We sell traditional furniture to private homes, and customers with small rooms keep asking for a desk that shuts away.
We need a slant-front writing bureau: a chest of drawers with a lockable desk above it, whose sloping front opens to become the writing surface. We expect to sell 300 a year.

1. Closed, it is at most 1,150 mm wide, 500 mm deep and 1,100 mm high.
2. The chest has three wide drawers, each at least 850 x 300 x 120 mm inside. Holding 10 kg, a drawer opens 250 mm with no more than 50 N.
3. The desk has three small drawers that each take a C6 envelope (162 x 114 mm) lying flat, and an open shelf for 5 kg.
4. The writing surface is 700 to 780 mm above the floor.
5. It can be used with nothing standing out beyond the closed bureau, with at least 170 mm of free depth. It can also be brought forward, to give at least 850 x 250 mm of surface and 150 mm of knee depth.
6. Brought forward, it takes 200 N anywhere along its front edge without damage.
7. It moves with no more than 30 N, needs no supports set by hand, and does not slam when let go.
8. Locked, it stands a 100 N tug.
9. The bureau does not tip under the load in item 6, or with three loaded drawers open. Once set up as instructed, it is also safe when a child pulls on a drawer.
10. It weighs at most 50 kg, for two people to carry.
11. It is red-brown and glossy, with no raw board edges in view, closed or open for writing.
12. It lives in heated rooms at 30 to 70% relative humidity.

The maker is a furniture factory with saws, routers, moulders, presses and a spray shop. It buys in hardware, and has subcontractors for cut, bent, turned, cast and moulded parts and for plating.

**Design reasoning**

**What the brief comes down to**

The hard items are 5, 6 and 7: one surface that works inside the case, comes forward, carries 200 N on its edge and also shuts the desk. I settle that first and build the chest around it.

**A flap that works in two places**

1. *Sliding flap.* A flap hinged at the front and held on pull-out supports always stands out in the room, and its supports are set by hand. That fails items 5 and 7. Instead the flap lies flat under the small drawers, slides forward 250 mm, then swings up 125 degrees to shut. Stowed, it leaves 216 mm in front of the small drawers, or 194 mm at their knobs. Drawn, it offers 940 x 282 mm.

2. *Shut at 55 degrees, between cheeks that slope at 45.* In line with the cheeks, the flap would need 235.5 / sin 45° = 333 mm from pivot to edge. Stowed, it would stand 23 mm out of the front. Setting it back as far as now would take 51 mm more case, right up to the depth limit. At 55 degrees, 282 mm is enough.

3. *Height.* Feet and bottom reach 139 mm, three 155 mm openings with two 22 mm rails add 509, the deck 18, and the flap's top lies 66 above that: 732 mm.

**Carrying 200 N on a drawn edge**

4. *Bearing rail and pivots.* The drawn flap rests on PTFE glides on a 55 x 39.5 mm mahogany rail, and its tail pulls up on two pivots. With the glides pressing about 7 mm behind their front edges, the pivots take 200 x 231 / 51 = 906 N, or 450 N each, and the glides about 550 N each. Only solid lippings touch the glides; the show face runs 1.5 mm above the rail.

5. *Steel from flap to slide.* A 3.04 mm hinge plate in each end of the flap passes the load to a steel carrier, then to a ball-bearing carriage 41 mm behind the pivot: 450 x 0.041 = 18 N m, against a rating of 30. With the load at mid-edge, the plate's weakest section, at its first screw, sees 450 x 30 / 123 mm³ = 110 MPa.

6. *Ball slides, not wooden grooves.* A pull at one corner acts 479 mm off centre. At friction 0.3, a plain guide jams if it is shorter than 2 x 0.3 x 479 = 287 mm. The flap is 282 long, and little of it stays between the cheeks when drawn. Carriages roll, and a plywood tie rail keeps them in step.

**Letting go of the flap**

7. *Torque hinges, stiffer on the way down.* The flap weighs about 4.8 kg and pulls with 6.6 N m when level. Two hinges of 3 N m hold it down to 25 degrees above level; from there it lands with about 0.2 J, against 6.6 J for a free fall from upright. On the way up they brake with only 1.5 N m each. With 3 N m both ways, raising the flap by its pulls would push it back with about 34 N, and the 30 N magnetic catch that holds it forward would let go.

8. *Lock.* A round bolt leaves the free edge and enters a brass strike under the top. The key's low bow stays in a sunk escutcheon, so the flap stows with the key in. The pulls are flush for the same reason.

**A chest that keeps its shape**

9. *Veneered plywood, lipped in mahogany.* A solid deck 422 mm deep could move some 4 mm across the grain over the year. That would strain the mouldings glued along its ends. Most case panels are 18 mm, the insert mostly 9, the drawer bottoms 6 and 4, and the back 4, to save mass.

10. *Wide drawers on the flap's slides.* Six more slides add 6 x 0.34 = 2 kg to a bureau that is already heavy, but on waxed wood the pull would reach about 90 N. Each wide drawer hangs between two carriages, 1 mm clear of the wood above and below, and mahogany end strips widen its front to hide the slides. The small drawers run on bare, waxed wood. Plywood sides are dovetailed into the fronts.

11. *Feet.* Beech blocks, 40 mm square, carry the bottom directly; the scrolled wings dress them.

**Making 300 a year**

- Panels: routed or sawn from sheet, edges bored in a jig. Inside corners are round, and the edges in view are lipped.
- Mouldings and most lippings: moulded lengths, mitred on the saw. Each keeps one section throughout, with a long glue face.
- Rails, runners, blocks, end strips: planed stock, crosscut. The valance is then routed to its scallops.
- Carriers, hinge plates, side guides, strike: laser-cut, drilled and plated. The steel parts' hinge seats are reamed and left bare.
- Knobs: turned from brass bar; 2,700 a year do not call for a die.
- Bought: slides, torque hinges, lock, escutcheon, catch, glides, pulls, strap, screws, dowels.

**Closing the case around the flap**

1. Glue the base mouldings, then the feet, to the bottom.
2. Screw the wide drawers' slides to the sides. Join the sides with the drawer rails, dowel them to the bottom and add the stops. Slide in the wide drawers, the lowest first, and screw each to its two carriages from above, with four screws. Then add deck and waist mouldings.
3. Fit slides and guides to the cheeks. Close the cheeks on top, bearing rail and insert, and dowel this section to the deck.
4. Fit hinges, carriers, lock and tie rail to the flap. Lower it in at the front, push it home and screw the carriers to the carriages from the open rear.
5. Screw on the back with 22 screws and no glue, so that it comes off for repairs. Add the strap.
6. Wax the small drawers' tracks and slide these in.

**Check against the brief**

1. Size: met, 1,032 x 448 x 988 mm over mouldings, knobs and strap.
2. Wide drawers: size met, 918 x 361 x 136 mm inside, 131 high at the back. Pull: met, over 252 mm. On well waxed tracks it would start at about 44 N, but near 250 mm the loaded drawer would tip and rub on the wood above it as well, which takes about 90 N. Dry, it would start at 60 N or more. On the slides, the loaded drawer's 150 N acts 131 mm ahead of the carriages. That makes 20 N m, or 10 on each against a rating of 30. The balls then carry about 800 N in all, which at a rolling friction of 0.02 takes 16 N.
3. Small drawers: met, 291 x 127 mm inside. Shelf: to be tested. It is supported every 311 mm, but its load reaches the insert floor, which lies only 2 mm above the flap.
4. Height: met, 732 mm.
5. Surface: met, 194 mm free when stowed and 940 x 282 mm drawn. Knee depth: met, 192 mm ahead of the knobs, though far less than under an open desk.
6. Edge load: to be tested. The torque hinges, and those that must replace them, lie in the load path and have no stated radial rating. With the load at a corner, I estimate 26 N m on the nearer carriage; if that side took everything it would be 37, above the rating, and the hinge plate would see 906 x 30 / 123 = 221 MPa, close to its yield of 235. How the load divides has to be measured; if the carriage gets more than 30 N m, one with a higher rating must replace it, but no longer, as the rail has no travel to spare.
7. Moving force: missed. Drag is 4 to 13 N, but leaving the catch takes 30 + 13 = 43 N for the first millimetre. Raising the flap by its pulls, 237 mm from the pivots, takes (6.6 + 3) / 0.237 = 41 N, also too much. Starting it down from shut takes as much, (6 + 3.8) / 0.237. Hinges damped only on the way down must replace the torque hinges, with a 15 N catch and dampers on the cheeks, behind the shut flap's upper corners, as the flap would otherwise fall shut from upright with 6.6 x (1 - sin 55°) = 1.2 J. Raising then takes 6.6 / 0.237 = 28 N, and leaving the catch 15 + 13 = 28 N. Both are so near the limit that they have to be measured, and so has the catch's hold, as raising pushes the flap back with up to 6.6 / (2 x 0.237) = 14 N. The damping has to be tested, and the flap will no longer stay half open. Supports: met, none to set. Slamming: to be tested; if the damping fails, the flap lands with up to 6.6 J.
8. Tug: to be tested on the lock. The strike sees about 58 MPa.
9. Tipping: met on a level floor under the edge load. It makes 200 x 0.219 = 44 N m, which the 570 N weight balances if it acts 77 mm behind the front feet, and it acts well behind that. Three loaded drawers: to be tested, estimated to tip at a 7 degree lean. Child: to be tested, with a hard jerk too. On plain tracks a loaded drawer could be pulled right out onto the child; the slides' closed ends stop it at 252 mm, and only a hex key frees it. They hold 2 x 500 = 1,000 N, against 300 N for the weight of a 30 kg child. Hanging on the drawer's front, that child would bring each carriage to 300 x 0.32 / 2 + 10 = 58 N m, above the rating of 30, and the drawer would then lean on the wood 1 mm above and below it. Carriages rated for at least 58 N m must therefore replace the wide drawers' present ones. Unstrapped, a child leaning on a drawer can also tip the bureau when all three are open and loaded, so the owner must fix the strap to the wall.
10. Mass: missed, 58 kg. The wide drawers come out for carrying, at about 5 kg each, once their four screws are undone. May the buyer's 50 kg count without these drawers, at about 43?
11. Look: colour met, with red-brown stain on mahogany and mahogany-veneered plywood. Edges met, lipped or covered wherever they show. Gloss: not shown yet; the lacquer still has to be specified and tried on a stained sample. The valance is solid mahogany, as plywood would show its plies along the scalloped lower edge.
12. Humidity: to be tested.

One more trade-off: the drawn flap leaves an open well behind it, where pens can fall.

The model below doesn't have item 7's damped hinges, cheek dampers and 15 N catch, nor item 9's stronger drawer carriages. The hinges' damping, size and radial rating have to be worked out first, and so have the dampers' place and stroke. All of them hold up its release, and so does the buyer's answer on mass.

design.py (build123d, millimetres) builds the pieces and their assembly, and ends with product, the parts list, where each made piece names the folder of its shop programs. Its other words: bodies: what moves as one, the first standing still; joins: how the copies of a body hold; joints: a tree, each at 0 in the pose drawn; after: joints that move first; holds_by: the pair that keeps a setting, or hand, or load; stops: copies that meet at the end of a range; order: each copy with the way it comes from, and how far; show: about six seconds of the product at work; comes_out: pulls right out; carries: the load of its use; yearly: how many are made in a year; spec: the ratings, loads, sizes and flows of such a product; turn: leaves its place by turning. Part 1 of 2:

FILE: design.py
"""Slant-front writing bureau. The flap runs out on two ball slides and swings up to shut the desk."""
from math import cos, hypot, radians, sin, tan
from types import SimpleNamespace

from build123d import *


# Sharp arrises are eased by hand sanding and drawn square

# Chest. y = 0 is the front edge of sides and cheeks.
WIDTH, DEPTH, PANEL = 1000, 416, 18
FOOT_H, BASE_H = 105, 34
OPENING, RAIL_T = 155, 22
LEDGE = 6  # bottom and deck stand forward of the sides
BEAD_W, BEAD_T = 20, 10  # edge strips and cheek lippings
NOSING = 18
WING_L, WING_T, WING_OUT = 190, 20, 5
BLOCK = 40  # foot block
RAIL_W, RUNNER_W, HOUSING = 50, 26, 6
STOP_L, STOP_W, STOP_T, STOP_X = 50, 20, 5, 300  # drawer stops
BACK_T, BACK_LAP = 4, 12  # back and its rebate
FIT = 0.2  # play in a glued housing
CORNER = 5  # inside corner of a routed recess
EDGING = 4  # solid strip on a plywood edge that is seen
INNER = WIDTH / 2 - PANEL
WALL_X = INNER + PANEL / 2
INSIDE = DEPTH - BACK_T
PITCH = OPENING + RAIL_T
SIDE_H = 3 * OPENING + 2 * RAIL_T
FLOOR_Z = FOOT_H + BASE_H
DECK_Z = FLOOR_Z + SIDE_H + PANEL
TUCK = WING_T - WING_OUT  # the base moulding reaches under the bottom

# Desk section; heights are above the deck
CHEEK_H, KNEE_H, SLOPE = 312, 86, 45
TOP_Y, TOP_H, TOP_T, TOP_LIPPING = 220, 289, 22, 16
BEARER_H, EASE = 39.5, 2
BEARER_W = 55
SHOULDER_Y = (CHEEK_H - KNEE_H) / tan(radians(SLOPE))

# Flap
FLAP_T, FLAP_GAP, FLAP_Y = 25, 3.2, 28
FLAP_L, SHUT = 282, 55  # pivot to free edge, and slope when shut
LIP, LIP_T = 8, 7  # lies on the top's front edge when the flap is shut
LIPPING, SIDE_LIPPING, HEEL = 12, 20, 12  # hardwood on the free edge, on the ends and ahead of the pivots
PIVOT_Y = 60  # with the flap drawn out
GLIDE_W, GLIDE_L, GLIDE_T = 20, 30, 1.5  # under the side lippings; they keep the show face off the bearing rail
FLAP_W = 2 * (INNER - FLAP_GAP)
PIVOT_H = BEARER_H + GLIDE_T + FLAP_T / 2
STOWED_Y = FLAP_Y + FLAP_L
TRAVEL = STOWED_Y - PIVOT_Y
GUIDE_Y, GUIDE_L, GUIDE_H, BRASS_T = 30, 20, 24, 2.28  # side guides at the flap's front corners: flat plates
GUIDE_PITCH = 14  # their screws
PULL_X, PULL_Y, PULL_L, PULL_W, PULL_DEPTH = 200, 45, 70, 32, 16  # flush pulls in the outer face

# Slides, carriers and hinges under and behind the flap
SLIDE_L, SLIDE_W, SLIDE_T, SLIDE_WALL, BUFFER = 350, 22, 11, 2.5, 15
SLIDE_Y, SLIDE_H, SLIDE_IN = BEARER_W + 1, 28, 3  # front end, height above the deck, depth of its groove
CARRIAGE_L, CARRIAGE_PITCH = 80, 50
CARRIAGE_AT = SLIDE_L - BUFFER - CARRIAGE_L / 2  # its middle along the rail, stowed
SLIDE_SCREWS = (15, 45, 170, CARRIAGE_AT)
CARRIAGE_SCREWS = [SLIDE_Y + CARRIAGE_AT + s * CARRIAGE_PITCH / 2 - STOWED_Y for s in (-1, 1)]  # behind the pivots
PLATE_L, PLATE_W, PLATE_T, PLATE_SCREWS = 135, 16, 3.04, (30, 52, 102, 124)
CARRIER_X = INNER + SLIDE_IN - SLIDE_T - PLATE_T  # inner face
CARRIER_L, EYE_R = 78, 11
BARREL_D, BARREL_L, SHAFT_D, KNURL = 12, 20, 8, 0.04  # torque hinge: barrel pressed into the carrier, shaft into the hinge plate
HINGE_OUT = FLAP_W / 2 - CARRIER_X - PLATE_T  # flap's end to the carrier
CATCH_D, CATCH_L, CATCH_T = 14, 17, 2  # magnetic catch and its plate; they hold the flap drawn out
TIE_W, TIE_H, TIE_SCREWS = 70, 12, (12, 58)  # tie rail; it keeps the two carriers in step
TIE_Y = BEARER_W + CATCH_T - PIVOT_Y  # its front edge, from the pivots

# Lock
LOCK_D, BOLT_D, BOLT_Z, BOLT_PROUD = 11, 6, 2, 1
LOCK_L, THROW, BACKSET, KEY_D = 60, 10, 35, 5
BIT_R, BIT_T, BIT_L = 4, 2, 3  # the key's bit
DISH_D, DISH_DEPTH = 36, FLAP_T / 2 + BOLT_Z - LOCK_D / 2  # sunk escutcheon
STRIKE_L = 44  # let in flush under the top lipping
STRIKE_PITCH, STRIKE_SLOT, RECESS_D, RECESS_DEPTH = 30, (8, 10), 9, 7

# Insert; heights are above its underside
INSERT_Y, INSERT_T, THIN = 249, 9, 6
INSERT_Z = DECK_Z + PIVOT_H + FLAP_T / 2 + 2
INSERT_H = DECK_Z + TOP_H - INSERT_Z
SHELF_H, SMALL_PROUD = 84, 5
VALANCE_SET, VALANCE_H, SCALLOP = 4, 78, 28
CRESTS, TROUGHS = (0, 305), (170, 440)
INSERT_HOUSING = 4
BAY = (2 * (INNER - INSERT_T) - 2 * THIN) / 3

# Drawers; low, h and groove are heights above the face under them.
# The small ones' tracks on the insert floor are left bare and waxed; the wide ones hang on slides
PLAY, FRONT_T = 1, 15
FRONT_W = 2 * (INNER - PLAY)  # a wide drawer's front with its end strips, which hide the slides
DRAWER_SLIDE_Y, DRAWER_SLIDE_H = FRONT_T + PLAY, 40  # front end, height above the face under the drawer
DRAWER_TRAVEL = CARRIAGE_AT - CARRIAGE_L / 2 - SLIDE_WALL  # to the rail's closed front end
WIDE = SimpleNamespace(w=2 * (INNER - SLIDE_T), low=PLAY, h=OPENING - PLAY,
                       length=380, wall=12, bottom=6, groove=15, tails=6)  # box
SMALL = SimpleNamespace(w=BAY - 2 * PLAY, low=PLAY - INSERT_T, h=SHELF_H - INSERT_T - PLAY,
                        length=146, wall=9, bottom=4, groove=10, tails=3)  # box
TAIL_W, TAIL_L, TAIL_ANGLE, RELIEF_D = 12.7, 9, 76, 5.2  # 1/2 in dovetail cutter
GROOVE, REAR_T, HORN = 4.5, 9, 10  # groove depth, drawer back, side behind it
NECK_W = TAIL_W - 2 * TAIL_L / tan(radians(TAIL_ANGLE))
BORDER_W, BORDER_T, SMALL_ROUND = 28, 8, 5
PLAQUE_H, PLAQUE_T, BEVEL = 70, 8, 7
LONG_L, HOLLOW = 292, 12
SHORT_OUT, SHORT_IN, NOTCH = 72, 53, 4  # knob to square end and to the nose's centre
SCOOP_D, SCOOP_DEPTH = 12.7, 5  # round nick at each shoulder
SCOOPS = [(SHORT_IN, s * (PLAQUE_H / 2 - NOTCH - BEVEL + 1)) for s in (-1, 1)]
KNOB_X, KNOB_D, KNOB_L, KNOB_STEM, KNOB_FOOT, KNOB_NECK = 344, 28, 22, 14, 15, 9
KNOB_RINGS, RING_STEP = (2.5, 6, 10.5), 0.8
KNOB_THREAD, KNOB_TAP, TAP_DRILL = 4, 12, 3.3  # ISO metric M4

# Dowels and screws
DOWEL_D, DOWEL_L, DOWEL_IN = 8, 30, 11
SIDE_DOWELS, CHEEK_DOWELS, TOP_DOWELS, BEARER_DOWELS = (48, 208, 368), (80, 176, 336), (256, 320, 384), (12, 44)
BLOCK_DOWELS = (-8, 8)
BACK_SCREWS, BACK_PILOT = (-450, -130, 130, 450), 17
BACK_Z = FLOOR_Z - PANEL
BACK_ROWS = (FLOOR_Z - PANEL / 2, DECK_Z - PANEL / 2, INSERT_Z + INSERT_T / 2, DECK_Z + TOP_H + BACK_LAP / 2)
SIDE_SCREWS, CHEEK_SCREW = (125, 385), 190  # back to the sides and cheeks
BACK_HOLES = [*[(x, z) for z in BACK_ROWS for x in BACK_SCREWS],
              *[(s * (INNER + BACK_LAP / 2), z) for s in (-1, 1) for z in (*[FLOOR_Z + h for h in SIDE_SCREWS], DECK_Z + CHEEK_SCREW)]]
STRAP_L, STRAP_W, STRAP_T, STRAP_H = 160, 20, 2.5, 7  # anti-tip strap, screwed into the top's rear edge
PILOT, CLEAR = {3: 2.1, 4: 2.8}, {3: 3.4, 4: 4.5}

X, Y, Z = Vector(1, 0, 0), Vector(0, 1, 0), Vector(0, 0, 1)
HANDS = {"left": -1, "right": 1}
CUT = Mode.SUBTRACT
UP, DOWN = (Align.CENTER, Align.CENTER, Align.MIN), (Align.CENTER, Align.CENTER, Align.MAX)
FEET = [  # outer corners
    Location((x * (WIDTH / 2 + WING_OUT), y, 0), (0, 0, turn))
    for x, y, turn in ((-1, -LEDGE - WING_OUT, 0), (1, -LEDGE - WING_OUT, 90), (1, DEPTH, 180), (-1, DEPTH, 270))]
BLOCKS = [foot * Pos(WING_T + BLOCK / 2, WING_T + BLOCK / 2) for foot in FEET]
FOOT_DOWELS = [(place * Pos(d, d, BACK_Z)).position for place in BLOCKS for d in BLOCK_DOWELS]


def block(x, y, z, mode=Mode.ADD):
    """A box between two values on each axis."""
    with Locations(tuple(sum(pair) / 2 for pair in (x, y, z))):
        Box(*[abs(b - a) for a, b in (x, y, z)], mode=mode)


def about(middle, size):
    return middle - size / 2, middle + size / 2


def bore(points, way, d, depth):
    with Locations(*[Plane(p, z_dir=way) for p in points]):
        Cylinder(d / 2, depth, align=UP, mode=CUT)


def face_dowels(points, way):
    bore(points, way, DOWEL_D, DOWEL_IN + 0.5)


def edge_dowels(points, way):
    bore(points, way, DOWEL_D, DOWEL_L - DOWEL_IN + 1)


def countersunk(points, way, screw, depth):
    with Locations(*[Plane(p, z_dir=-way) for p in points]):
        CounterSinkHole(CLEAR[screw] / 2, screw + 0.1, depth, counter_sink_angle=90)


def strip(section, length, start=0, end=0):
    """A length of one section along x, with its ends mitred about z."""
    with BuildPart() as part:
        extrude(Plane.YZ * section, amount=length + 50, both=True)
        split(bisect_by=Plane((0, 0, 0), z_dir=(1, -tan(radians(start)), 0)))
        split(bisect_by=Plane((length, 0, 0), z_dir=(-1, tan(radians(end)), 0)))
    return part.part


def slab(x, y, z):
    with BuildPart() as part:
        block(x, y, z)
    return part.part


# ---- Moulded sections

def bead_section():
    half, quirk = BEAD_W / 2, 3
    with BuildSketch() as section:
        with BuildLine():
            Polyline((-4, half - quirk), (-4, half), (0, half), (0, -half), (-4, -half), (-4, quirk - half))
            ThreePointArc((-4, quirk - half), (-BEAD_T, 0), (-4, half - quirk))
        make_face()
    return section.sketch


def base_section():
    seat = BASE_H - PANEL
    with BuildSketch() as section:
        with BuildLine():
            Polyline((-4, 31), (-4, BASE_H), (0, BASE_H), (0, seat), (TUCK, seat), (TUCK, 0), (-13, 0), (-13, 16))
            RadiusArc((-13, 16), (-10, 19), 3)
            Line((-10, 19), (-10, 22))
            RadiusArc((-10, 22), (-4, 31), -10)
        make_face()
    return section.sketch


def waist_section():
    with BuildSketch() as section:
        with BuildLine():
            Polyline((-5, 16), (-5, PANEL), (0, PANEL), (0, 0), (-13, 0))
            ThreePointArc((-13, 0), (-16, 3), (-13, 6))
            RadiusArc((-13, 6), (-5, 16), -11)
        make_face()
    return section.sketch


def border_section():
    with BuildSketch() as section:
        with BuildLine():
            Polyline((BORDER_W, 1.5), (BORDER_W, 0), (0, 0), (0, BORDER_T - 2))
            RadiusArc((0, BORDER_T - 2), (2, BORDER_T), 2)
            Polyline((2, BORDER_T), (14, BORDER_T), (14, 6.5))
            RadiusArc((14, 6.5), (22, 4), 8)
            RadiusArc((22, 4), (BORDER_W, 1.5), -8)
        make_face()
    return section.sketch


def nose_section(back, tip, thickness):
    """A flat glue face at y = back and a half-round nose that ends at y = tip."""
    r = thickness / 2
    centre = tip - r if tip > back else tip + r
    with BuildSketch() as section:
        with BuildLine():
            Polyline((centre, r), (back, r), (back, -r), (centre, -r))
            ThreePointArc((centre, -r), (tip, 0), (centre, r))
        make_face()
    return section.sketch


# ---- Chest

def make_side_right():
    with BuildPart() as part:
        block((0, PANEL), (0, DEPTH), (0, SIDE_H))
        block((0, BACK_LAP), (INSIDE, DEPTH), (0, SIDE_H), CUT)
        for i in (1, 2):
            block((0, HOUSING), (0, DEPTH), about(i * PITCH - RAIL_T / 2, RAIL_T + FIT), CUT)
        edge_dowels([(PANEL / 2, y, 0) for y in SIDE_DOWELS], Z)
        edge_dowels([(PANEL / 2, y, SIDE_H) for y in SIDE_DOWELS], -Z)
        bore([(BACK_LAP / 2, INSIDE, z) for z in SIDE_SCREWS], -Y, PILOT[3], BACK_PILOT)
        bore([(0, DRAWER_SLIDE_Y + y, i * PITCH + DRAWER_SLIDE_H) for i in range(3) for y in SLIDE_SCREWS], X, PILOT[4], 11)
    return part.part


def make_side_left():
    return mirror(make_side_right(), Plane.YZ)


def case_board(above, below):
    """Bottom or deck, notched for the back, with dowel holes at the given (x, y) in each face."""
    with BuildPart() as part:
        with BuildSketch():
            with Locations((0, -LEDGE)):
                Rectangle(WIDTH, DEPTH + LEDGE, align=(Align.CENTER, Align.MIN))
            with Locations((0, INSIDE)):
                Rectangle(2 * (INNER + BACK_LAP), PANEL, align=(Align.CENTER, Align.MIN), mode=CUT)
            with Locations(*[(s * (INNER + BACK_LAP - CORNER), INSIDE) for s in (-1, 1)]):  # reliefs for the back's corners
                Circle(CORNER, mode=CUT)
        extrude(amount=PANEL)
        face_dowels([(x, y, PANEL) for x, y in above], -Z)
        face_dowels([(x, y, 0) for x, y in below], Z)
        bore([(x, INSIDE, PANEL / 2) for x in BACK_SCREWS], -Y, PILOT[3], BACK_PILOT)
    return part.part


def under_walls(ys):
    return [(s * WALL_X, y) for s in (-1, 1) for y in ys]


def make_bottom():
    return case_board(under_walls(SIDE_DOWELS), [(p.X, p.Y) for p in FOOT_DOWELS])


def make_deck():
    return case_board(under_walls(CHEEK_DOWELS), under_walls(SIDE_DOWELS))


def make_back():
    """Only screwed on, so that it comes off for repairs."""
    with BuildPart() as part:
        block(about(0, 2 * (INNER + BACK_LAP) - PLAY), (0, BACK_T), (0, DECK_Z + TOP_H + BACK_LAP - FIT - BACK_Z))
        countersunk([(x, BACK_T, z - BACK_Z) for x, z in BACK_HOLES], -Y, 3, BACK_T)
        bore([(0, 0, DECK_Z + TOP_H + STRAP_H - BACK_Z)], Y, CLEAR[4], BACK_T)
    return part.part


def make_wall_strap():
    """Hangs behind the back until the owner screws its free end to the wall."""
    with BuildPart() as part:
        with BuildSketch():
            with Locations((STRAP_L / 2, 0)):
                SlotCenterToCenter(STRAP_L, STRAP_W)
        extrude(amount=-STRAP_T)
        countersunk([(0, 0, 0), (STRAP_L, 0, 0)], -Z, 4, STRAP_T)
    return part.part


def make_edge_strip():
    return strip(bead_section(), SIDE_H)


def make_drawer_rail():
    return slab(about(0, 2 * (INNER + HOUSING)), (0, RAIL_W), (-RAIL_T, 0))


def make_rail_nosing():
    return strip(nose_section(0, -NOSING, RAIL_T), 2 * INNER, -45, 45)


def make_runner():
    return slab(about(0, RUNNER_W), (0, INSIDE - RAIL_W - PLAY), (-RAIL_T, 0))


def make_drawer_stop():
    return slab(about(0, STOP_L), (0, STOP_W), (0, STOP_T))


def make_base_front():
    return strip(base_section(), WIDTH, 45, -45)


def make_base_left():
    return strip(base_section(), DEPTH + LEDGE, 0, -45)


def make_base_right():
    return strip(base_section(), DEPTH + LEDGE, 45, 0)


def make_waist_front():
    return strip(waist_section(), WIDTH, 45, -45)


def make_waist_left():
    return strip(waist_section(), DEPTH + LEDGE, 0, -45)


def make_waist_right():
    return strip(waist_section(), DEPTH + LEDGE, 45, 0)


def make_foot_wing_left():
    with BuildPart() as part:
        with BuildSketch(Plane.XZ):
            with BuildLine():
                Polyline((WING_L, 92), (WING_L, FOOT_H), (0, FOOT_H), (0, 0), (92, 0), (92, 7))
                ThreePointArc((92, 7), (79, 40), (112, 64))
                RadiusArc((112, 64), (160, 48), 110)
                ThreePointArc((160, 48), (171, 53), (171, 66))
                RadiusArc((171, 66), (WING_L, 92), 22)
            make_face()
        extrude(amount=-WING_T)
        split(bisect_by=Plane((0, 0, 0), z_dir=X - Y))
    return part.part


def make_foot_wing_right():
    return mirror(make_foot_wing_left(), Plane.YZ)


def make_foot_block():
    with BuildPart() as part:
        Box(BLOCK, BLOCK, BACK_Z, align=UP)
        edge_dowels([(d, d, BACK_Z) for d in BLOCK_DOWELS], -Z)
    return part.part


# ---- Desk section

def make_cheek_right():
    with BuildPart() as part:
        with BuildSketch(Plane.YZ):
            Polygon((0, 0), (DEPTH, 0), (DEPTH, CHEEK_H), (SHOULDER_Y, CHEEK_H), (0, KNEE_H), align=None)
        extrude(amount=PANEL)
        block((0, BACK_LAP), (INSIDE, DEPTH), (0, CHEEK_H), CUT)
        with BuildSketch(Plane.YZ):
            with Locations((SLIDE_Y - CORNER, SLIDE_H)):
                RectangleRounded(DEPTH, SLIDE_W + FIT, CORNER, align=(Align.MIN, Align.CENTER))
        extrude(amount=SLIDE_IN, mode=CUT)
        bore([(SLIDE_IN, SLIDE_Y + y, SLIDE_H) for y in SLIDE_SCREWS], X, PILOT[4], 11)
        bore([(0, GUIDE_Y, z) for z in about(PIVOT_H, GUIDE_PITCH)], X, PILOT[3], 14.5)
        bore([(BACK_LAP / 2, INSIDE, CHEEK_SCREW)], -Y, PILOT[3], BACK_PILOT)
        face_dowels([(0, y, TOP_H + TOP_T / 2) for y in TOP_DOWELS] + [(0, y, BEARER_H / 2) for y in BEARER_DOWELS], X)
        edge_dowels([(PANEL / 2, y, 0) for y in CHEEK_DOWELS], Z)
    return part.part


def make_cheek_left():
    return mirror(make_cheek_right(), Plane.YZ)


def make_front_lipping():
    return strip(bead_section(), KNEE_H, 0, (SLOPE - 90) / 2)


def make_slope_lipping():
    return strip(bead_section(), hypot(SHOULDER_Y, CHEEK_H - KNEE_H), (90 - SLOPE) / 2, -SLOPE / 2)


def make_crest_lipping():
    return strip(bead_section(), DEPTH - SHOULDER_Y, SLOPE / 2, 0)


def make_top():
    with BuildPart() as part:
        block((-INNER, INNER), (TOP_LIPPING, DEPTH - TOP_Y), (0, TOP_T))
        block((-INNER, INNER), (INSIDE - TOP_Y, DEPTH - TOP_Y), (0, BACK_LAP), CUT)
        for s in (-1, 1):
            edge_dowels([(s * INNER, y - TOP_Y, TOP_T / 2) for y in TOP_DOWELS], -s * X)
        bore([(x, INSIDE - TOP_Y, BACK_LAP / 2) for x in BACK_SCREWS], -Y, PILOT[3], BACK_PILOT)
        bore([(0, INSIDE - TOP_Y, STRAP_H)], -Y, PILOT[4], 25)
    return part.part


def make_top_lipping():
    with BuildPart() as part:
        block((-INNER, INNER), (0, TOP_LIPPING), (0, TOP_T))
        block(about(0, STRIKE_L + FIT), (0, TOP_LIPPING), (0, BRASS_T), CUT)
        bore([(0, TOP_LIPPING / 2, 0)], Z, RECESS_D, RECESS_DEPTH)
        bore([(x, TOP_LIPPING / 2, 0) for x in about(0, STRIKE_PITCH)], Z, PILOT[3], 17)
    return part.part


def make_strike():
    """The bolt enters its slot at the flap's slope and bears on the slot's front end."""
    with BuildPart() as part:
        with BuildSketch():
            RectangleRounded(STRIKE_L, TOP_LIPPING, 1)
            SlotOverall(STRIKE_SLOT[1], STRIKE_SLOT[0], rotation=90, mode=CUT)
        extrude(amount=-BRASS_T)
        countersunk([(x, 0, 0) for x in about(0, STRIKE_PITCH)], -Z, 3, BRASS_T)
    return part.part


def make_bearing_rail():
    with BuildPart() as part:
        block((-INNER, INNER), (0, BEARER_W), (0, BEARER_H))
        fillet(part.edges().filter_by(Axis.X), EASE)
        for s in (-1, 1):
            edge_dowels([(s * INNER, y, BEARER_H / 2) for y in BEARER_DOWELS], -s * X)
        bore([(0, BEARER_W, TIE_H)], -Y, CATCH_D, CATCH_L)
    return part.part


# ---- Flap, about its pivots, and fittings

def pulls():
    """The outlines of the pockets for both flush pulls."""
    with BuildSketch() as sketch:
        with Locations(*[(x, PULL_Y - FLAP_L) for x in (-PULL_X, PULL_X)]):
            SlotCenterToCenter(PULL_L, PULL_W + FIT)
    return sketch.sketch

def make_flap():
    """Nothing stands out of its outer face, which passes over the bearing rail. Stowed, it is drawn by a hand laid on it."""
    half = FLAP_W / 2 - SIDE_LIPPING
    with BuildPart() as part:
        block((-half, half), (LIPPING - FLAP_L, -HEEL), about(0, FLAP_T))
        extrude(Pos(0, 0, -FLAP_T / 2) * pulls(), amount=PULL_DEPTH, mode=CUT)
        for s in (-1, 1):
            bore([(s * half, -y, 0) for y in PLATE_SCREWS], -s * X, PILOT[4], 21)
        bore([(0, LIPPING - FLAP_L, BOLT_Z)], Y, LOCK_D + FIT, LOCK_L - LIPPING)
        bore([(0, BACKSET - FLAP_L, -FLAP_T / 2)], Z, DISH_D, DISH_DEPTH + 1)
    return part.part


def make_flap_lipping():
    """Its lip is bevelled to lie flat on the top's front edge."""
    slope = radians(SHUT)
    with BuildPart() as part:
        block(about(0, FLAP_W), (-LIP, 0), (-FLAP_T / 2, LIP_T - FLAP_T / 2))
        split(bisect_by=Plane((0, FLAP_L - (TOP_Y - PIVOT_Y) / cos(slope), 0), z_dir=Y * cos(slope) - Z * sin(slope)))
        block(about(0, FLAP_W), (0, LIPPING), about(0, FLAP_T))
        fillet(part.edges().filter_by(Axis.X).group_by(Axis.Z)[-1].sort_by(Axis.Y)[0], EASE)
        bore([(0, 0, BOLT_Z)], Y, LOCK_D + FIT, LIPPING)
    return part.part


def plate_outline(play=0):
    """The hinge plate, or its mortise; the pivot is on the origin."""
    with BuildSketch() as sketch:
        with Locations(((PLATE_W + play) / 2, 0)):
            SlotOverall(PLATE_L + PLATE_W / 2 + play, PLATE_W + play, align=(Align.MAX, Align.CENTER))
    return sketch.sketch


def make_side_lipping():
    """Runs on a glide, and houses the hinge plate."""
    with BuildPart() as part:
        block((LIPPING - FLAP_L, -HEEL), about(0, FLAP_T), (-SIDE_LIPPING, 0))
        extrude(plate_outline(FIT), amount=-PLATE_T, mode=CUT)
        bore([(-x, 0, 0) for x in PLATE_SCREWS], -Z, PILOT[4], SIDE_LIPPING)
    return part.part

def make_flap_heel():
    """Half round about the pivots, so that it stays close to the bearing rail at any angle. It turns clear of the hinges' barrels."""
    length = 2 * (CARRIER_X - PLAY)
    with BuildPart() as part:
        add(strip(nose_section(-HEEL, FLAP_T / 2, FLAP_T), length))
        for x, way in ((0, X), (length, -X)):
            bore([(x, 0, 0)], way, BARREL_D + PLAY, BARREL_L - PLATE_T)
    return part.part


def make_hinge_plate():
    with BuildPart() as part:
        extrude(plate_outline(), amount=-PLATE_T)
        bore([(0, 0, 0)], -Z, SHAFT_D, PLATE_T)
        countersunk([(-x, 0, 0) for x in PLATE_SCREWS], -Z, 4, PLATE_T)
    return part.part


def make_carrier_right():
    """x runs back from the pivot and y up. With its two screws out of each carriage, the drawn flap lifts out of the desk."""
    tail, low, high = TIE_Y + CARRIER_L, TIE_H - PANEL / 2 - PIVOT_H, SLIDE_H + SLIDE_W / 2 - PIVOT_H
    touch = EYE_R * cos(radians(45))
    with BuildPart() as part:
        with BuildSketch():
            Polygon((TIE_Y, 0), (TIE_Y, low), (tail, low), (tail, high), (2 * touch - high, high), (touch, touch), align=None)
            Circle(EYE_R)
        extrude(amount=PLATE_T)
        bore([(0, 0, 0)], Z, BARREL_D, PLATE_T)
        bore([(x, SLIDE_H - PIVOT_H, 0) for x in CARRIAGE_SCREWS], Z, CLEAR[4], PLATE_T)
        countersunk([(TIE_Y + x, TIE_H - PIVOT_H, PLATE_T) for x in TIE_SCREWS], -Z, 4, PLATE_T)
    return part.part


def make_carrier_left():
    return mirror(make_carrier_right(), Plane.XY)


def make_tie_rail():
    with BuildPart() as part:
        block((-CARRIER_X, CARRIER_X), (0, TIE_W), about(0, PANEL))
        for s in (-1, 1):
            bore([(s * CARRIER_X, y, 0) for y in TIE_SCREWS], -s * X, PILOT[4], 28)
        bore([(0, 0, 0)], Y, PILOT[3], 15)
    return part.part


def make_side_guide():
    """Keeps the flap's end off the cheek."""
    with BuildPart() as part:
        with BuildSketch():
            RectangleRounded(GUIDE_L, GUIDE_H, 2)
        extrude(amount=BRASS_T)
        countersunk([(0, y, BRASS_T) for y in about(0, GUIDE_PITCH)], -Z, 3, BRASS_T)
    return part.part


def make_glide():
    return slab(about(0, GLIDE_W), (0, GLIDE_L), (0, GLIDE_T))


def make_slide_rail():
    """Closed at both ends, at the rear by a buffer."""
    with BuildPart() as part:
        block((0, SLIDE_L), about(0, SLIDE_W), (0, SLIDE_T - 1))
        block((SLIDE_WALL, SLIDE_L - BUFFER), about(0, SLIDE_W - 2 * SLIDE_WALL), (SLIDE_WALL, SLIDE_T), CUT)
        countersunk([(x, 0, SLIDE_WALL) for x in SLIDE_SCREWS], -Z, 4, SLIDE_WALL)
    return part.part


def make_slide_carriage():
    with BuildPart() as part:  # without its balls
        block(about(0, CARRIAGE_L), about(0, SLIDE_W - 2 * SLIDE_WALL - 0.1), (SLIDE_WALL + 0.3, SLIDE_T))
        bore([(x, 0, 0) for x in about(0, CARRIAGE_PITCH)], Z, 4, SLIDE_T)
        bore([(0, 0, 0)], Z, 9, SLIDE_T)  # lets the rail's screws through
    return part.part


def make_magnetic_catch():
    with BuildPart() as part:
        Cylinder((CATCH_D - FIT) / 2, CATCH_L, align=UP)
    return part.part


def make_catch_plate():
    with BuildPart() as part:
        Cylinder(CATCH_D / 2, CATCH_T, align=UP)
        countersunk([(0, 0, CATCH_T)], -Z, 3, CATCH_T)
    return part.part


def make_flush_pull():
    """A cup whose face overhangs toward the free edge, for the fingertips."""
    wall, ledge = 1, 9
    with BuildPart() as part:
        with BuildSketch():
            SlotCenterToCenter(PULL_L, PULL_W)
        extrude(amount=PULL_DEPTH)
        with BuildSketch(Plane.XY.offset(wall)):
            SlotCenterToCenter(PULL_L, PULL_W - 2 * wall)
        extrude(amount=PULL_DEPTH - 2 * wall, mode=CUT)
        with BuildSketch():
            with Locations((0, ledge / 2 - wall / 2)):
                SlotCenterToCenter(PULL_L, PULL_W - 3 * wall - ledge)
        extrude(amount=wall, mode=CUT)
    return part.part


def keyhole():
    with BuildSketch() as sketch:
        Circle(KEY_D / 2 + 0.1)
        Rectangle(BIT_T + 0.2, BIT_R + 0.1, align=(Align.CENTER, Align.MAX))
    return sketch.sketch


def make_lock():
    """The key's bit turns in a chamber behind the keyhole, which keeps the key in."""
    hole = Plane((0, LOCK_D / 2, BACKSET), x_dir=X, z_dir=-Y) * keyhole()
    with BuildPart() as part:
        Cylinder(LOCK_D / 2, LOCK_L, align=UP)
        bore([(0, 0, 0)], Z, BOLT_D + 0.2, BACKSET - KEY_D)
        extrude(hole, amount=LOCK_D / 2, mode=CUT)
        bore([(0, 0, BACKSET)], -Y, KEY_D + 0.2, LOCK_D / 2 - 1)
        bore([(0, BIT_L / 2 + 0.1, BACKSET)], -Y, 2 * BIT_R + 0.2, BIT_L + 0.2)
    return part.part


def make_lock_bolt():
    with BuildPart() as part:
        with Locations((0, 0, -BOLT_PROUD)):
            Cylinder(BOLT_D / 2, BACKSET - KEY_D + BOLT_PROUD, align=UP)
        fillet(part.edges().sort_by(Axis.Z)[0], 1)
    return part.part


def make_escutcheon():
    hole = keyhole()
    with BuildPart() as part:
        Cylinder((DISH_D - FIT) / 2, DISH_DEPTH, align=UP)
        bore([(0, 0, 0)], Z, DISH_D - 2, DISH_DEPTH - 1)
        extrude(hole, amount=DISH_DEPTH, mode=CUT)
    return part.part


def make_key():
    """Its low bow stays inside the escutcheon, so the flap stows with the key in."""
    with BuildPart() as part:
        with BuildSketch(Plane.XZ):
            with Locations((0, DISH_DEPTH / 2 - 0.5)):
                RectangleRounded(22, DISH_DEPTH - 2, 2)
        extrude(amount=1.5, both=True)
        with Locations((0, 0, DISH_DEPTH / 2)):
            Cylinder(KEY_D / 2, DISH_DEPTH / 2 + LOCK_D - 1, align=UP)
        with Locations((BIT_R / 2, 0, DISH_DEPTH + LOCK_D / 2)):
            Box(BIT_R - 0.3, BIT_T, BIT_L)  # without its wards
    return part.part


def make_dowel():
    with BuildPart() as part:
        with Locations((0, 0, -DOWEL_IN)):
            Cylinder(DOWEL_D / 2 - 0.04, DOWEL_L, align=UP)
    return part.part


def make_torque_hinge():
    """Handed, and brakes harder on the way down: the pair holds the flap until it is nearly level, and slows its fall to either stop."""
    flange = HINGE_OUT - PLATE_T - 0.3
    with BuildPart() as part:
        Cylinder((BARREL_D + KNURL) / 2, BARREL_L, align=UP)
        Cylinder(BARREL_D / 2 + 1, flange, align=DOWN)
        bore([(0, 0, -flange)], Z, SHAFT_D + 0.1, BARREL_L)
    return part.part


def make_hinge_shaft():
    with BuildPart() as part:
        Cylinder((SHAFT_D + KNURL) / 2, PLATE_T + 0.3 + BARREL_L, align=UP)
    return part.part


def wood_screw(d, length):
    with BuildPart() as part:
        with BuildSketch(Plane.XZ):
            Polygon((0, 0), (0, -length), (0.1, -length), (d / 2, 1.2 * d - length), (d / 2, -d / 2), (d, 0), align=None)
        revolve()
    return part.part


def m4_screw(length, head_d=8, head_h=3.1):
    with BuildPart() as part:
        Cylinder(head_d / 2, head_h, align=UP)
        fillet(part.edges().sort_by(Axis.Z)[-1], 1.7)
        Cylinder(2, length, align=DOWN)
    return part.part


# ---- Insert

def make_insert_end_right():
    depth = INSIDE - INSERT_Y
    with BuildPart() as part:
        block((0, INSERT_T), (EDGING, depth), (0, INSERT_H))
        block((0, INSERT_HOUSING), (0, depth), about(SHELF_H + INSERT_T / 2, INSERT_T + FIT), CUT)
        with BuildSketch(Plane.YZ):  # stopped housings for floor and valance
            with Locations((FRONT_T - SMALL_PROUD - CORNER / 2, 0)):
                RectangleRounded(2 * depth, 2 * INSERT_T + FIT, CORNER / 2, align=(Align.MIN, Align.CENTER))
            with Locations((VALANCE_SET, INSERT_H)):
                RectangleRounded(2 * THIN + FIT, 2 * VALANCE_H + CORNER, CORNER / 2)
        extrude(amount=INSERT_HOUSING, mode=CUT)
    return part.part


def make_insert_end_left():
    return mirror(make_insert_end_right(), Plane.YZ)


def insert_board(set_back, housed_from, screws=()):
    """Shelf or floor, with housings for the dividers that start at the given height."""
    with BuildPart() as part:
        block(about(0, 2 * (INNER - INSERT_T + INSERT_HOUSING)), (set_back, INSIDE - INSERT_Y), (0, INSERT_T))
        for x in about(0, BAY + THIN):
            block(about(x, THIN + FIT), (0, DEPTH), (housed_from, housed_from + INSERT_HOUSING), CUT)
        if screws:
            bore([(x, INSIDE - INSERT_Y, INSERT_T / 2) for x in screws], -Y, PILOT[3], BACK_PILOT)
    return part.part


def make_shelf():
    return insert_board(EDGING, 0)


def make_insert_floor():
    """Screwed to the back, which keeps it from sagging onto the flap."""
    return insert_board(FRONT_T - SMALL_PROUD, INSERT_T - INSERT_HOUSING, BACK_SCREWS)


def make_divider():
    return slab(about(0, THIN), (EDGING, INSIDE - INSERT_Y), (INSERT_T - INSERT_HOUSING, SHELF_H + INSERT_HOUSING))


def make_insert_edging():
    return slab(about(0, INSERT_T), (0, EDGING), (0, INSERT_H))


def make_shelf_edging():
    return slab(about(0, 2 * (INNER - INSERT_T)), (0, EDGING), (0, INSERT_T))


def make_divider_edging():
    return slab(about(0, THIN), (0, EDGING), (INSERT_T - INSERT_HOUSING, SHELF_H))


def make_valance():
    half, low = INNER - INSERT_T + INSERT_HOUSING, -VALANCE_H
    with BuildPart() as part:
        with BuildSketch(Plane.XZ):
            with BuildLine():
                Polyline((0, low + SCALLOP), (0, 0), (half, 0), (half, low), (TROUGHS[1], low))
                for crest, trough in ((CRESTS[0], TROUGHS[0]), (CRESTS[1], TROUGHS[0]), (CRESTS[1], TROUGHS[1])):
                    turn = (crest + 0.7 * (trough - crest), low + 0.3 * SCALLOP)
                    TangentArc((crest, low + SCALLOP), turn, tangent=(trough - crest, 0))
                    TangentArc((trough, low), turn, tangent=(crest - trough, 0))
            make_face()
            mirror(about=Plane.YZ)
        extrude(amount=-THIN)
    return part.part


# ---- Drawers; z = 0 is the face under them

def tail_heights(d):
    return [d.groove + i * (d.h - 2 * d.groove) / (d.tails - 1) for i in range(d.tails)]


def tail(play=0):
    """A dovetail with its neck on the origin, pointing to -x."""
    return Polygon((0, NECK_W / 2 - play), (-TAIL_L + play, TAIL_W / 2 - play), (-TAIL_L + play, play - TAIL_W / 2),
                   (0, play - NECK_W / 2), align=None)


def drawer_front(d, knobs, rounding=0, edging=0):
    socket_end = d.w / 2 - d.wall + GROOVE
    with BuildPart() as part:
        block(about(0, d.w), (0, FRONT_T), (d.low, d.h - edging))
        if rounding:
            fillet(part.faces().sort_by(Axis.Y)[0].edges(), rounding)
        block(about(0, d.w), (FRONT_T - GROOVE, FRONT_T), about(d.groove, d.bottom + FIT), CUT)
        for s in (-1, 1):
            with BuildSketch(Plane.YZ.offset(s * socket_end)):
                with Locations(*[(FRONT_T, z) for z in tail_heights(d)]):
                    tail()
            extrude(amount=s * d.wall, mode=CUT)
            with Locations(*[Plane((s * socket_end, FRONT_T, z), z_dir=-Y) for z in tail_heights(d)]):
                Cone(NECK_W / 2, TAIL_W / 2, TAIL_L, align=UP, mode=CUT)
        bore([(x, 0, (d.low + d.h) / 2) for x in knobs], Y, CLEAR[KNOB_THREAD], FRONT_T)
    return part.part


def drawer_side(d):
    """The right side; x = 0 is its inner face, y = 0 the shoulder of its tails."""
    r, half = RELIEF_D / 2, radians(TAIL_ANGLE / 2)
    with BuildPart() as part:
        with BuildSketch(Plane.YZ):
            with Locations((0, max(d.low, 0))):  # the wide drawers hang clear of the wood under them
                Rectangle(d.length, d.h - max(d.low, 0), align=Align.MIN)
            with Locations(*[(0, z) for z in tail_heights(d)]):
                tail(FIT / 4)
                with Locations(*[(-r * sin(half), s * (NECK_W / 2 - FIT / 2 + r * cos(half))) for s in (-1, 1)]):
                    Circle(r, mode=CUT)
        extrude(amount=d.wall)
        block((0, GROOVE), (-TAIL_L, 0), (0, d.h), CUT)
        block((0, GROOVE), (0, d.length), about(d.groove, d.bottom + FIT), CUT)
        block((0, GROOVE), about(d.length - HORN - REAR_T / 2, REAR_T + FIT), (0, d.h), CUT)
    return part.part


def drawer_back(d):
    span = about(0, d.w - 2 * (d.wall - GROOVE))
    with BuildPart() as part:
        block(span, (0, REAR_T), (d.groove - d.bottom / 2 - 5, d.h - 5))
        block(span, (0, GROOVE), about(d.groove, d.bottom + FIT), CUT)
    return part.part


def drawer_bottom(d):
    return slab(about(0, d.w - 2 * (d.wall - GROOVE)), (-GROOVE, d.length - HORN - REAR_T + GROOVE), about(0, d.bottom))


def make_wide_front():
    return drawer_front(WIDE, (-KNOB_X, KNOB_X), edging=EDGING)


def make_drawer_edging():
    return slab(about(0, FRONT_W), (0, FRONT_T), (WIDE.h - EDGING, WIDE.h))


def make_end_strip():
    """Widens a wide drawer's front, to hide the slide."""
    return slab((0, (FRONT_W - WIDE.w) / 2), (0, FRONT_T), (WIDE.low, WIDE.h - EDGING))


def make_wide_side_right():
    with BuildPart() as part:
        add(drawer_side(WIDE))
        bore([(0, DRAWER_SLIDE_Y + CARRIAGE_AT + y - FRONT_T, DRAWER_SLIDE_H) for y in about(0, CARRIAGE_PITCH)], X, CLEAR[4], WIDE.wall)
    return part.part


def make_wide_side_left():
    return mirror(make_wide_side_right(), Plane.YZ)


def make_wide_back():
    return drawer_back(WIDE)


def make_wide_bottom():
    return drawer_bottom(WIDE)


def make_small_front():
    return drawer_front(SMALL, (0,), SMALL_ROUND)


def make_small_side_right():
    return drawer_side(SMALL)


def make_small_side_left():
    return mirror(drawer_side(SMALL), Plane.YZ)


def make_small_back():
    return drawer_back(SMALL)


def make_small_bottom():
    return drawer_bottom(SMALL)


def make_long_border():
    return strip(border_section(), FRONT_W, 45, -45)


def make_short_border():
    return strip(border_section(), WIDE.h - WIDE.low, 45, -45)


def make_long_plaque():
    x, y = LONG_L / 2, PLAQUE_H / 2
    with BuildPart() as part:
        with BuildSketch():
            with BuildLine():
                for s in (-1, 1):
                    Line((-x, s * y), (x, s * y))
                    ThreePointArc((s * x, -y), (s * (x - HOLLOW), 0), (s * x, y))
            make_face()
        extrude(amount=PLAQUE_T)
        chamfer(part.edges().group_by(Axis.Z)[-1], BEVEL)
    return part.part


def make_short_plaque():
    y = PLAQUE_H / 2
    with BuildPart() as part:
        with BuildSketch():
            with BuildLine():
                Polyline((SHORT_IN - NOTCH, -y), (-SHORT_OUT, -y), (-SHORT_OUT, y), (SHORT_IN - NOTCH, y))
                ThreePointArc((SHORT_IN, NOTCH - y), (SHORT_IN + y - NOTCH, 0), (SHORT_IN, y - NOTCH))
                for s in (-1, 1):
                    RadiusArc((SHORT_IN - NOTCH, s * y), (SHORT_IN, s * (y - NOTCH)), -s * NOTCH)
            make_face()
        extrude(amount=PLAQUE_T)
        chamfer(part.edges().group_by(Axis.Z)[-1], BEVEL)
        with Locations(*[(*at, PLAQUE_T - SCOOP_DEPTH + SCOOP_D / 2) for at in SCOOPS]):
            Sphere(SCOOP_D / 2, mode=CUT)
        bore([(0, 0, 0)], Z, CLEAR[KNOB_THREAD], PLAQUE_T)
    return part.part


def knob_outline():
    """Radius and height, from the middle of the face round to the foot."""
    rim, z, r = KNOB_D / 2, KNOB_L, 0
    with BuildLine() as line:
        for ring in KNOB_RINGS:
            Line((r, z), (ring - RING_STEP, z))
            RadiusArc((ring - RING_STEP, z), (ring, z - RING_STEP), RING_STEP)
            r, z = ring, z - RING_STEP
        Line((r, z), (rim - 1.5, z))
        RadiusArc((rim - 1.5, z), (rim, z - 1.5), 1.5)
        cone = Polyline((rim, z - 1.5), (rim, KNOB_STEM), (8.5, KNOB_STEM - 2))
        ThreePointArc(cone @ 1, (KNOB_NECK / 2, KNOB_STEM / 2), (KNOB_FOOT / 2, 2))
        Line((KNOB_FOOT / 2, 2), (KNOB_FOOT / 2, 0))
    return line.line


def make_knob():
    with BuildPart() as part:
        with BuildSketch(Plane.XZ):
            with BuildLine():
                add(knob_outline())
                Polyline((KNOB_FOOT / 2, 0), (0, 0), (0, KNOB_L))
            make_face()
        revolve()
        bore([(0, 0, 0)], Z, KNOB_THREAD, KNOB_TAP)
        bore([(0, 0, 0)], Z, TAP_DRILL, KNOB_TAP + 3)
    return part.part


# ---- Places

def facing(at, way, along=None):
    return Plane(at, x_dir=along, z_dir=way).location


def on_cheeks(y, h, slope):
    """Both places of a bead that starts at y, h above the deck, and rises at that slope."""
    along = Y * cos(radians(slope)) + Z * sin(radians(slope))
    return [facing((s * (INNER + BEAD_W / 2), y, DECK_Z + h), -X, along) for s in (-1, 1)]


def inward(x, y, h=PIVOT_H):
    """Both places of a flap fitting, h above the deck: its x runs back, its z into the desk."""
    return [facing((s * x, y, DECK_Z + h), -s * X, Y) for s in (-1, 1)]


LEVELS = [FLOOR_Z + i * PITCH for i in range(3)]
WIDES = [Pos(0, 0, z) for z in LEVELS]
SMALLS = [Pos(i * (BAY + THIN), INSERT_Y - SMALL_PROUD, INSERT_Z + INSERT_T) for i in (-1, 0, 1)]
WIDE_FACES = [p * facing((0, 0, (WIDE.low + WIDE.h) / 2), -Y, X) for p in WIDES]
SMALL_FACES = [p * facing((0, 0, (SMALL.low + SMALL.h) / 2), -Y, X) for p in SMALLS]
PLAQUES = [face * Rot(0, 0, turn) * Pos(-KNOB_X, 0) for face in WIDE_FACES for turn in (0, 180)]
FLAP = Pos(0, STOWED_Y, DECK_Z + PIVOT_H)
LOCK = FLAP * facing((0, -FLAP_L, BOLT_Z), Y, X)
INSERT = Pos(0, INSERT_Y, INSERT_Z)
KEYHOLE = FLAP * Pos(0, BACKSET - FLAP_L, -FLAP_T / 2)
STRIKE = facing((0, TOP_Y + TOP_LIPPING / 2, DECK_Z + TOP_H), -Z, X)
STRAP = facing((0, DEPTH + STRAP_T, DECK_Z + TOP_H + STRAP_H), Y, -Z)
GUIDES, SLIDES = inward(INNER, GUIDE_Y), inward(INNER + SLIDE_IN, SLIDE_Y, SLIDE_H)
SLIDES += [place for z in LEVELS for place in inward(INNER, DRAWER_SLIDE_Y, z + DRAWER_SLIDE_H - DECK_Z)]  # the wide drawers' pairs
PIVOTS = inward(FLAP_W / 2, STOWED_Y)
PLATES = [p * Rot(180, 0, 0) for p in PIVOTS]

TIE = Pos(0, STOWED_Y + TIE_Y, DECK_Z + TIE_H)
DOWELS = [  # place, the copy that takes it in a face, the copy that takes it in an edge
    *[(facing(p, -Z), "Bottom-1", f"Foot block-{i // 2 + 1}") for i, p in enumerate(FOOT_DOWELS)],
    *[(facing((s * WALL_X, y, z), way), board, f"{wall} {hand}-1")
      for board, wall, z, way, ys in (("Bottom-1", "Side", FLOOR_Z, Z, SIDE_DOWELS),
                                      ("Deck-1", "Side", DECK_Z - PANEL, -Z, SIDE_DOWELS),
                                      ("Deck-1", "Cheek", DECK_Z, Z, CHEEK_DOWELS))
      for hand, s in HANDS.items() for y in ys],
    *[(facing((s * INNER, y, DECK_Z + h), -s * X), f"Cheek {hand}-1", copy)
      for copy, h, ys in (("Top-1", TOP_H + TOP_T / 2, TOP_DOWELS), ("Bearing rail-1", BEARER_H / 2, BEARER_DOWELS))
      for hand, s in HANDS.items() for y in ys]]


def copies(piece, places):
    return [place * piece for place in places]


def in_drawers(places, x, y, z=0):
    return [place * Pos(x, y, z) for place in places]


def borders(length, across, turns):
    return [face * Rot(0, 0, turn) * Pos(-length / 2, -across / 2) for face in WIDE_FACES for turn in turns]


if __name__ == "__main__":
    assembly = Compound(children=[
        Pos(0, 0, BACK_Z) * make_bottom(),  # Bottom-1
        Pos(0, 0, DECK_Z - PANEL) * make_deck(),  # Deck-1
        Pos(-INNER, 0, FLOOR_Z) * make_side_left(),  # Side left-1
        Pos(INNER, 0, FLOOR_Z) * make_side_right(),  # Side right-1
        Pos(0, INSIDE, BACK_Z) * make_back(),  # Back-1
        *copies(make_edge_strip(), on_cheeks(0, FLOOR_Z - DECK_Z, 90)),  # Edge strip
        *copies(make_drawer_rail(), WIDES[1:]),  # Drawer rail
        *copies(make_rail_nosing(), [Pos(-INNER, 0, z - RAIL_T / 2) for z in LEVELS[1:]]),  # Rail nosing
        *copies(make_runner(), [Pos(s * (INNER + HOUSING - RUNNER_W / 2), RAIL_W, z) for s in (-1, 1) for z in LEVELS[1:]]),  # Runner

        *copies(make_drawer_stop(), [Pos(x, FRONT_T, z) for z in LEVELS for x in (-STOP_X, STOP_X)]),  # Drawer stop
        Pos(-WIDTH / 2, -LEDGE, FOOT_H) * make_base_front(),  # Base front-1
        Location((-WIDTH / 2, DEPTH, FOOT_H), (0, 0, -90)) * make_base_left(),  # Base left-1
        Location((WIDTH / 2, -LEDGE, FOOT_H), (0, 0, 90)) * make_base_right(),  # Base right-1
        Pos(-WIDTH / 2, -LEDGE, DECK_Z - PANEL) * make_waist_front(),  # Waist front-1
        Location((-WIDTH / 2, DEPTH, DECK_Z - PANEL), (0, 0, -90)) * make_waist_left(),  # Waist left-1
        Location((WIDTH / 2, -LEDGE, DECK_Z - PANEL), (0, 0, 90)) * make_waist_right(),  # Waist right-1
        *copies(make_foot_wing_left(), FEET),  # Foot wing left
        *copies(make_foot_wing_right(), [foot * Rot(0, 0, -90) for foot in FEET]),  # Foot wing right
        *copies(make_foot_block(), BLOCKS),  # Foot block
        Pos(-INNER, 0, DECK_Z) * make_cheek_left(),  # Cheek left-1
        Pos(INNER, 0, DECK_Z) * make_cheek_right(),  # Cheek right-1
        *copies(make_front_lipping(), on_cheeks(0, 0, 90)),  # Front lipping
        *copies(make_slope_lipping(), on_cheeks(0, KNEE_H, SLOPE)),  # Slope lipping
        *copies(make_crest_lipping(), on_cheeks(SHOULDER_Y, CHEEK_H, 0)),  # Crest lipping
        Pos(0, TOP_Y, DECK_Z + TOP_H) * make_top(),  # Top-1
        Pos(0, TOP_Y, DECK_Z + TOP_H) * make_top_lipping(),  # Top lipping-1
        Pos(0, 0, DECK_Z) * make_bearing_rail(),  # Bearing rail-1
        STRIKE * make_strike(),  # Strike-1
        STRAP * make_wall_strap(),  # Wall strap-1
        *copies(make_side_guide(), GUIDES),  # Side guide
        *copies(make_glide(), [Pos(x, EASE, DECK_Z + BEARER_H) for x in about(0, FLAP_W - SIDE_LIPPING)]),  # Glide
        facing((0, BEARER_W, DECK_Z + TIE_H), -Y) * make_magnetic_catch(),  # Magnetic catch-1
        *copies(make_slide_rail(), SLIDES),  # Slide rail
        *copies(make_slide_carriage(), [p * Pos(CARRIAGE_AT, 0) for p in SLIDES]),  # Slide carriage
        FLAP * facing((-CARRIER_X, 0, 0), X, Y) * make_carrier_left(),  # Carrier left-1
        FLAP * facing((CARRIER_X, 0, 0), X, Y) * make_carrier_right(),  # Carrier right-1
        TIE * make_tie_rail(),  # Tie rail-1
        TIE * facing((0, 0, 0), -Y) * make_catch_plate(),  # Catch plate-1
        FLAP * make_flap(),  # Flap-1
        FLAP * Pos(0, -FLAP_L) * make_flap_lipping(),  # Flap lipping-1
        FLAP * Pos(PLAY - CARRIER_X, 0) * make_flap_heel(),  # Flap heel-1
        *copies(make_side_lipping(), PLATES),  # Side lipping
        *copies(make_hinge_plate(), PLATES),  # Hinge plate
        *copies(make_torque_hinge(), [p * Pos(0, 0, HINGE_OUT) for p in PIVOTS]),  # Torque hinge
        *copies(make_hinge_shaft(), PIVOTS),  # Hinge shaft
        *copies(make_flush_pull(), [FLAP * Pos(x, PULL_Y - FLAP_L, -FLAP_T / 2) for x in (-PULL_X, PULL_X)]),  # Flush pull
        LOCK * make_lock(),  # Lock-1
        LOCK * make_lock_bolt(),  # Lock bolt-1
        KEYHOLE * make_escutcheon(),  # Escutcheon-1
        KEYHOLE * make_key(),  # Key-1
        INSERT * Pos(INSERT_T - INNER, 0) * make_insert_end_left(),  # Insert end left-1
        INSERT * Pos(INNER - INSERT_T, 0) * make_insert_end_right(),  # Insert end right-1
        INSERT * make_insert_floor(),  # Insert floor-1
        INSERT * Pos(0, 0, SHELF_H) * make_shelf(),  # Shelf-1
        *copies(make_divider(), [INSERT * Pos(x, 0) for x in about(0, BAY + THIN)]),  # Divider
        *copies(make_insert_edging(), [INSERT * Pos(x, 0) for x in about(0, 2 * INNER - INSERT_T)]),  # Insert edging
        INSERT * Pos(0, 0, SHELF_H) * make_shelf_edging(),  # Shelf edging-1
        *copies(make_divider_edging(), [INSERT * Pos(x, 0) for x in about(0, BAY + THIN)]),  # Divider edging
        INSERT * Pos(0, VALANCE_SET, INSERT_H) * make_valance(),  # Valance-1
        *copies(make_wide_front(), WIDES),  # Wide front
        *copies(make_drawer_edging(), WIDES),  # Drawer edging
        *copies(make_end_strip(), [p * Pos(x, 0) for p in WIDES for x in (-FRONT_W / 2, WIDE.w / 2)]),  # End strip
        *copies(make_wide_side_left(), in_drawers(WIDES, WIDE.wall - WIDE.w / 2, FRONT_T)),  # Wide side left
        *copies(make_wide_side_right(), in_drawers(WIDES, WIDE.w / 2 - WIDE.wall, FRONT_T)),  # Wide side right
        *copies(make_wide_back(), in_drawers(WIDES, 0, FRONT_T + WIDE.length - HORN - REAR_T)),  # Wide back
        *copies(make_wide_bottom(), in_drawers(WIDES, 0, FRONT_T, WIDE.groove)),  # Wide bottom
        *copies(make_long_border(), borders(FRONT_W, WIDE.h - WIDE.low, (0, 180))),  # Long border
        *copies(make_short_border(), borders(WIDE.h - WIDE.low, FRONT_W, (90, 270))),  # Short border
        *copies(make_long_plaque(), WIDE_FACES),  # Long plaque
        *copies(make_short_plaque(), PLAQUES),  # Short plaque
        *copies(make_small_front(), SMALLS),  # Small front
        *copies(make_small_side_left(), in_drawers(SMALLS, SMALL.wall - SMALL.w / 2, FRONT_T)),  # Small side left
        *copies(make_small_side_right(), in_drawers(SMALLS, SMALL.w / 2 - SMALL.wall, FRONT_T)),  # Small side right
        *copies(make_small_back(), in_drawers(SMALLS, 0, FRONT_T + SMALL.length - HORN - REAR_T)),  # Small back
        *copies(make_small_bottom(), in_drawers(SMALLS, 0, FRONT_T, SMALL.groove)),  # Small bottom
        *copies(make_knob(), [p * Pos(0, 0, PLAQUE_T) for p in PLAQUES] + SMALL_FACES),  # Knob
        *copies(m4_screw(30), [p * Pos(0, 0, -FRONT_T) * Rot(180, 0, 0) for p in PLAQUES]),  # Wide knob screw
        *copies(m4_screw(25), [p * Pos(0, 0, -FRONT_T) * Rot(180, 0, 0) for p in SMALL_FACES]),  # Small knob screw
        *copies(m4_screw(8, 7.6, 2.2), [p * Pos(x, 0) for p in inward(CARRIER_X, STOWED_Y, SLIDE_H) for x in CARRIAGE_SCREWS]),  # Carrier screw
        *copies(m4_screw(20, 7.6, 2.2), [p * Pos(CARRIAGE_AT + x, 0, SLIDE_T + WIDE.wall) for p in SLIDES[2:] for x in about(0, CARRIAGE_PITCH)]),  # Drawer screw
        *copies(wood_screw(4, 12), [p * Pos(x, 0, SLIDE_WALL) for p in SLIDES for x in SLIDE_SCREWS]),  # Slide screw
        *copies(wood_screw(3, 16), [p * Pos(0, y, BRASS_T) for p in GUIDES for y in about(0, GUIDE_PITCH)]),  # Guide screw
        *copies(wood_screw(3, 16), [STRIKE * Pos(x, 0) for x in about(0, STRIKE_PITCH)]),  # Strike screw
        TIE * facing((0, -CATCH_T, 0), -Y) * wood_screw(3, 16),  # Catch screw-1
        *copies(wood_screw(4, 40), [p * Pos(-x, 0) for p in PLATES for x in PLATE_SCREWS]),  # Hinge screw
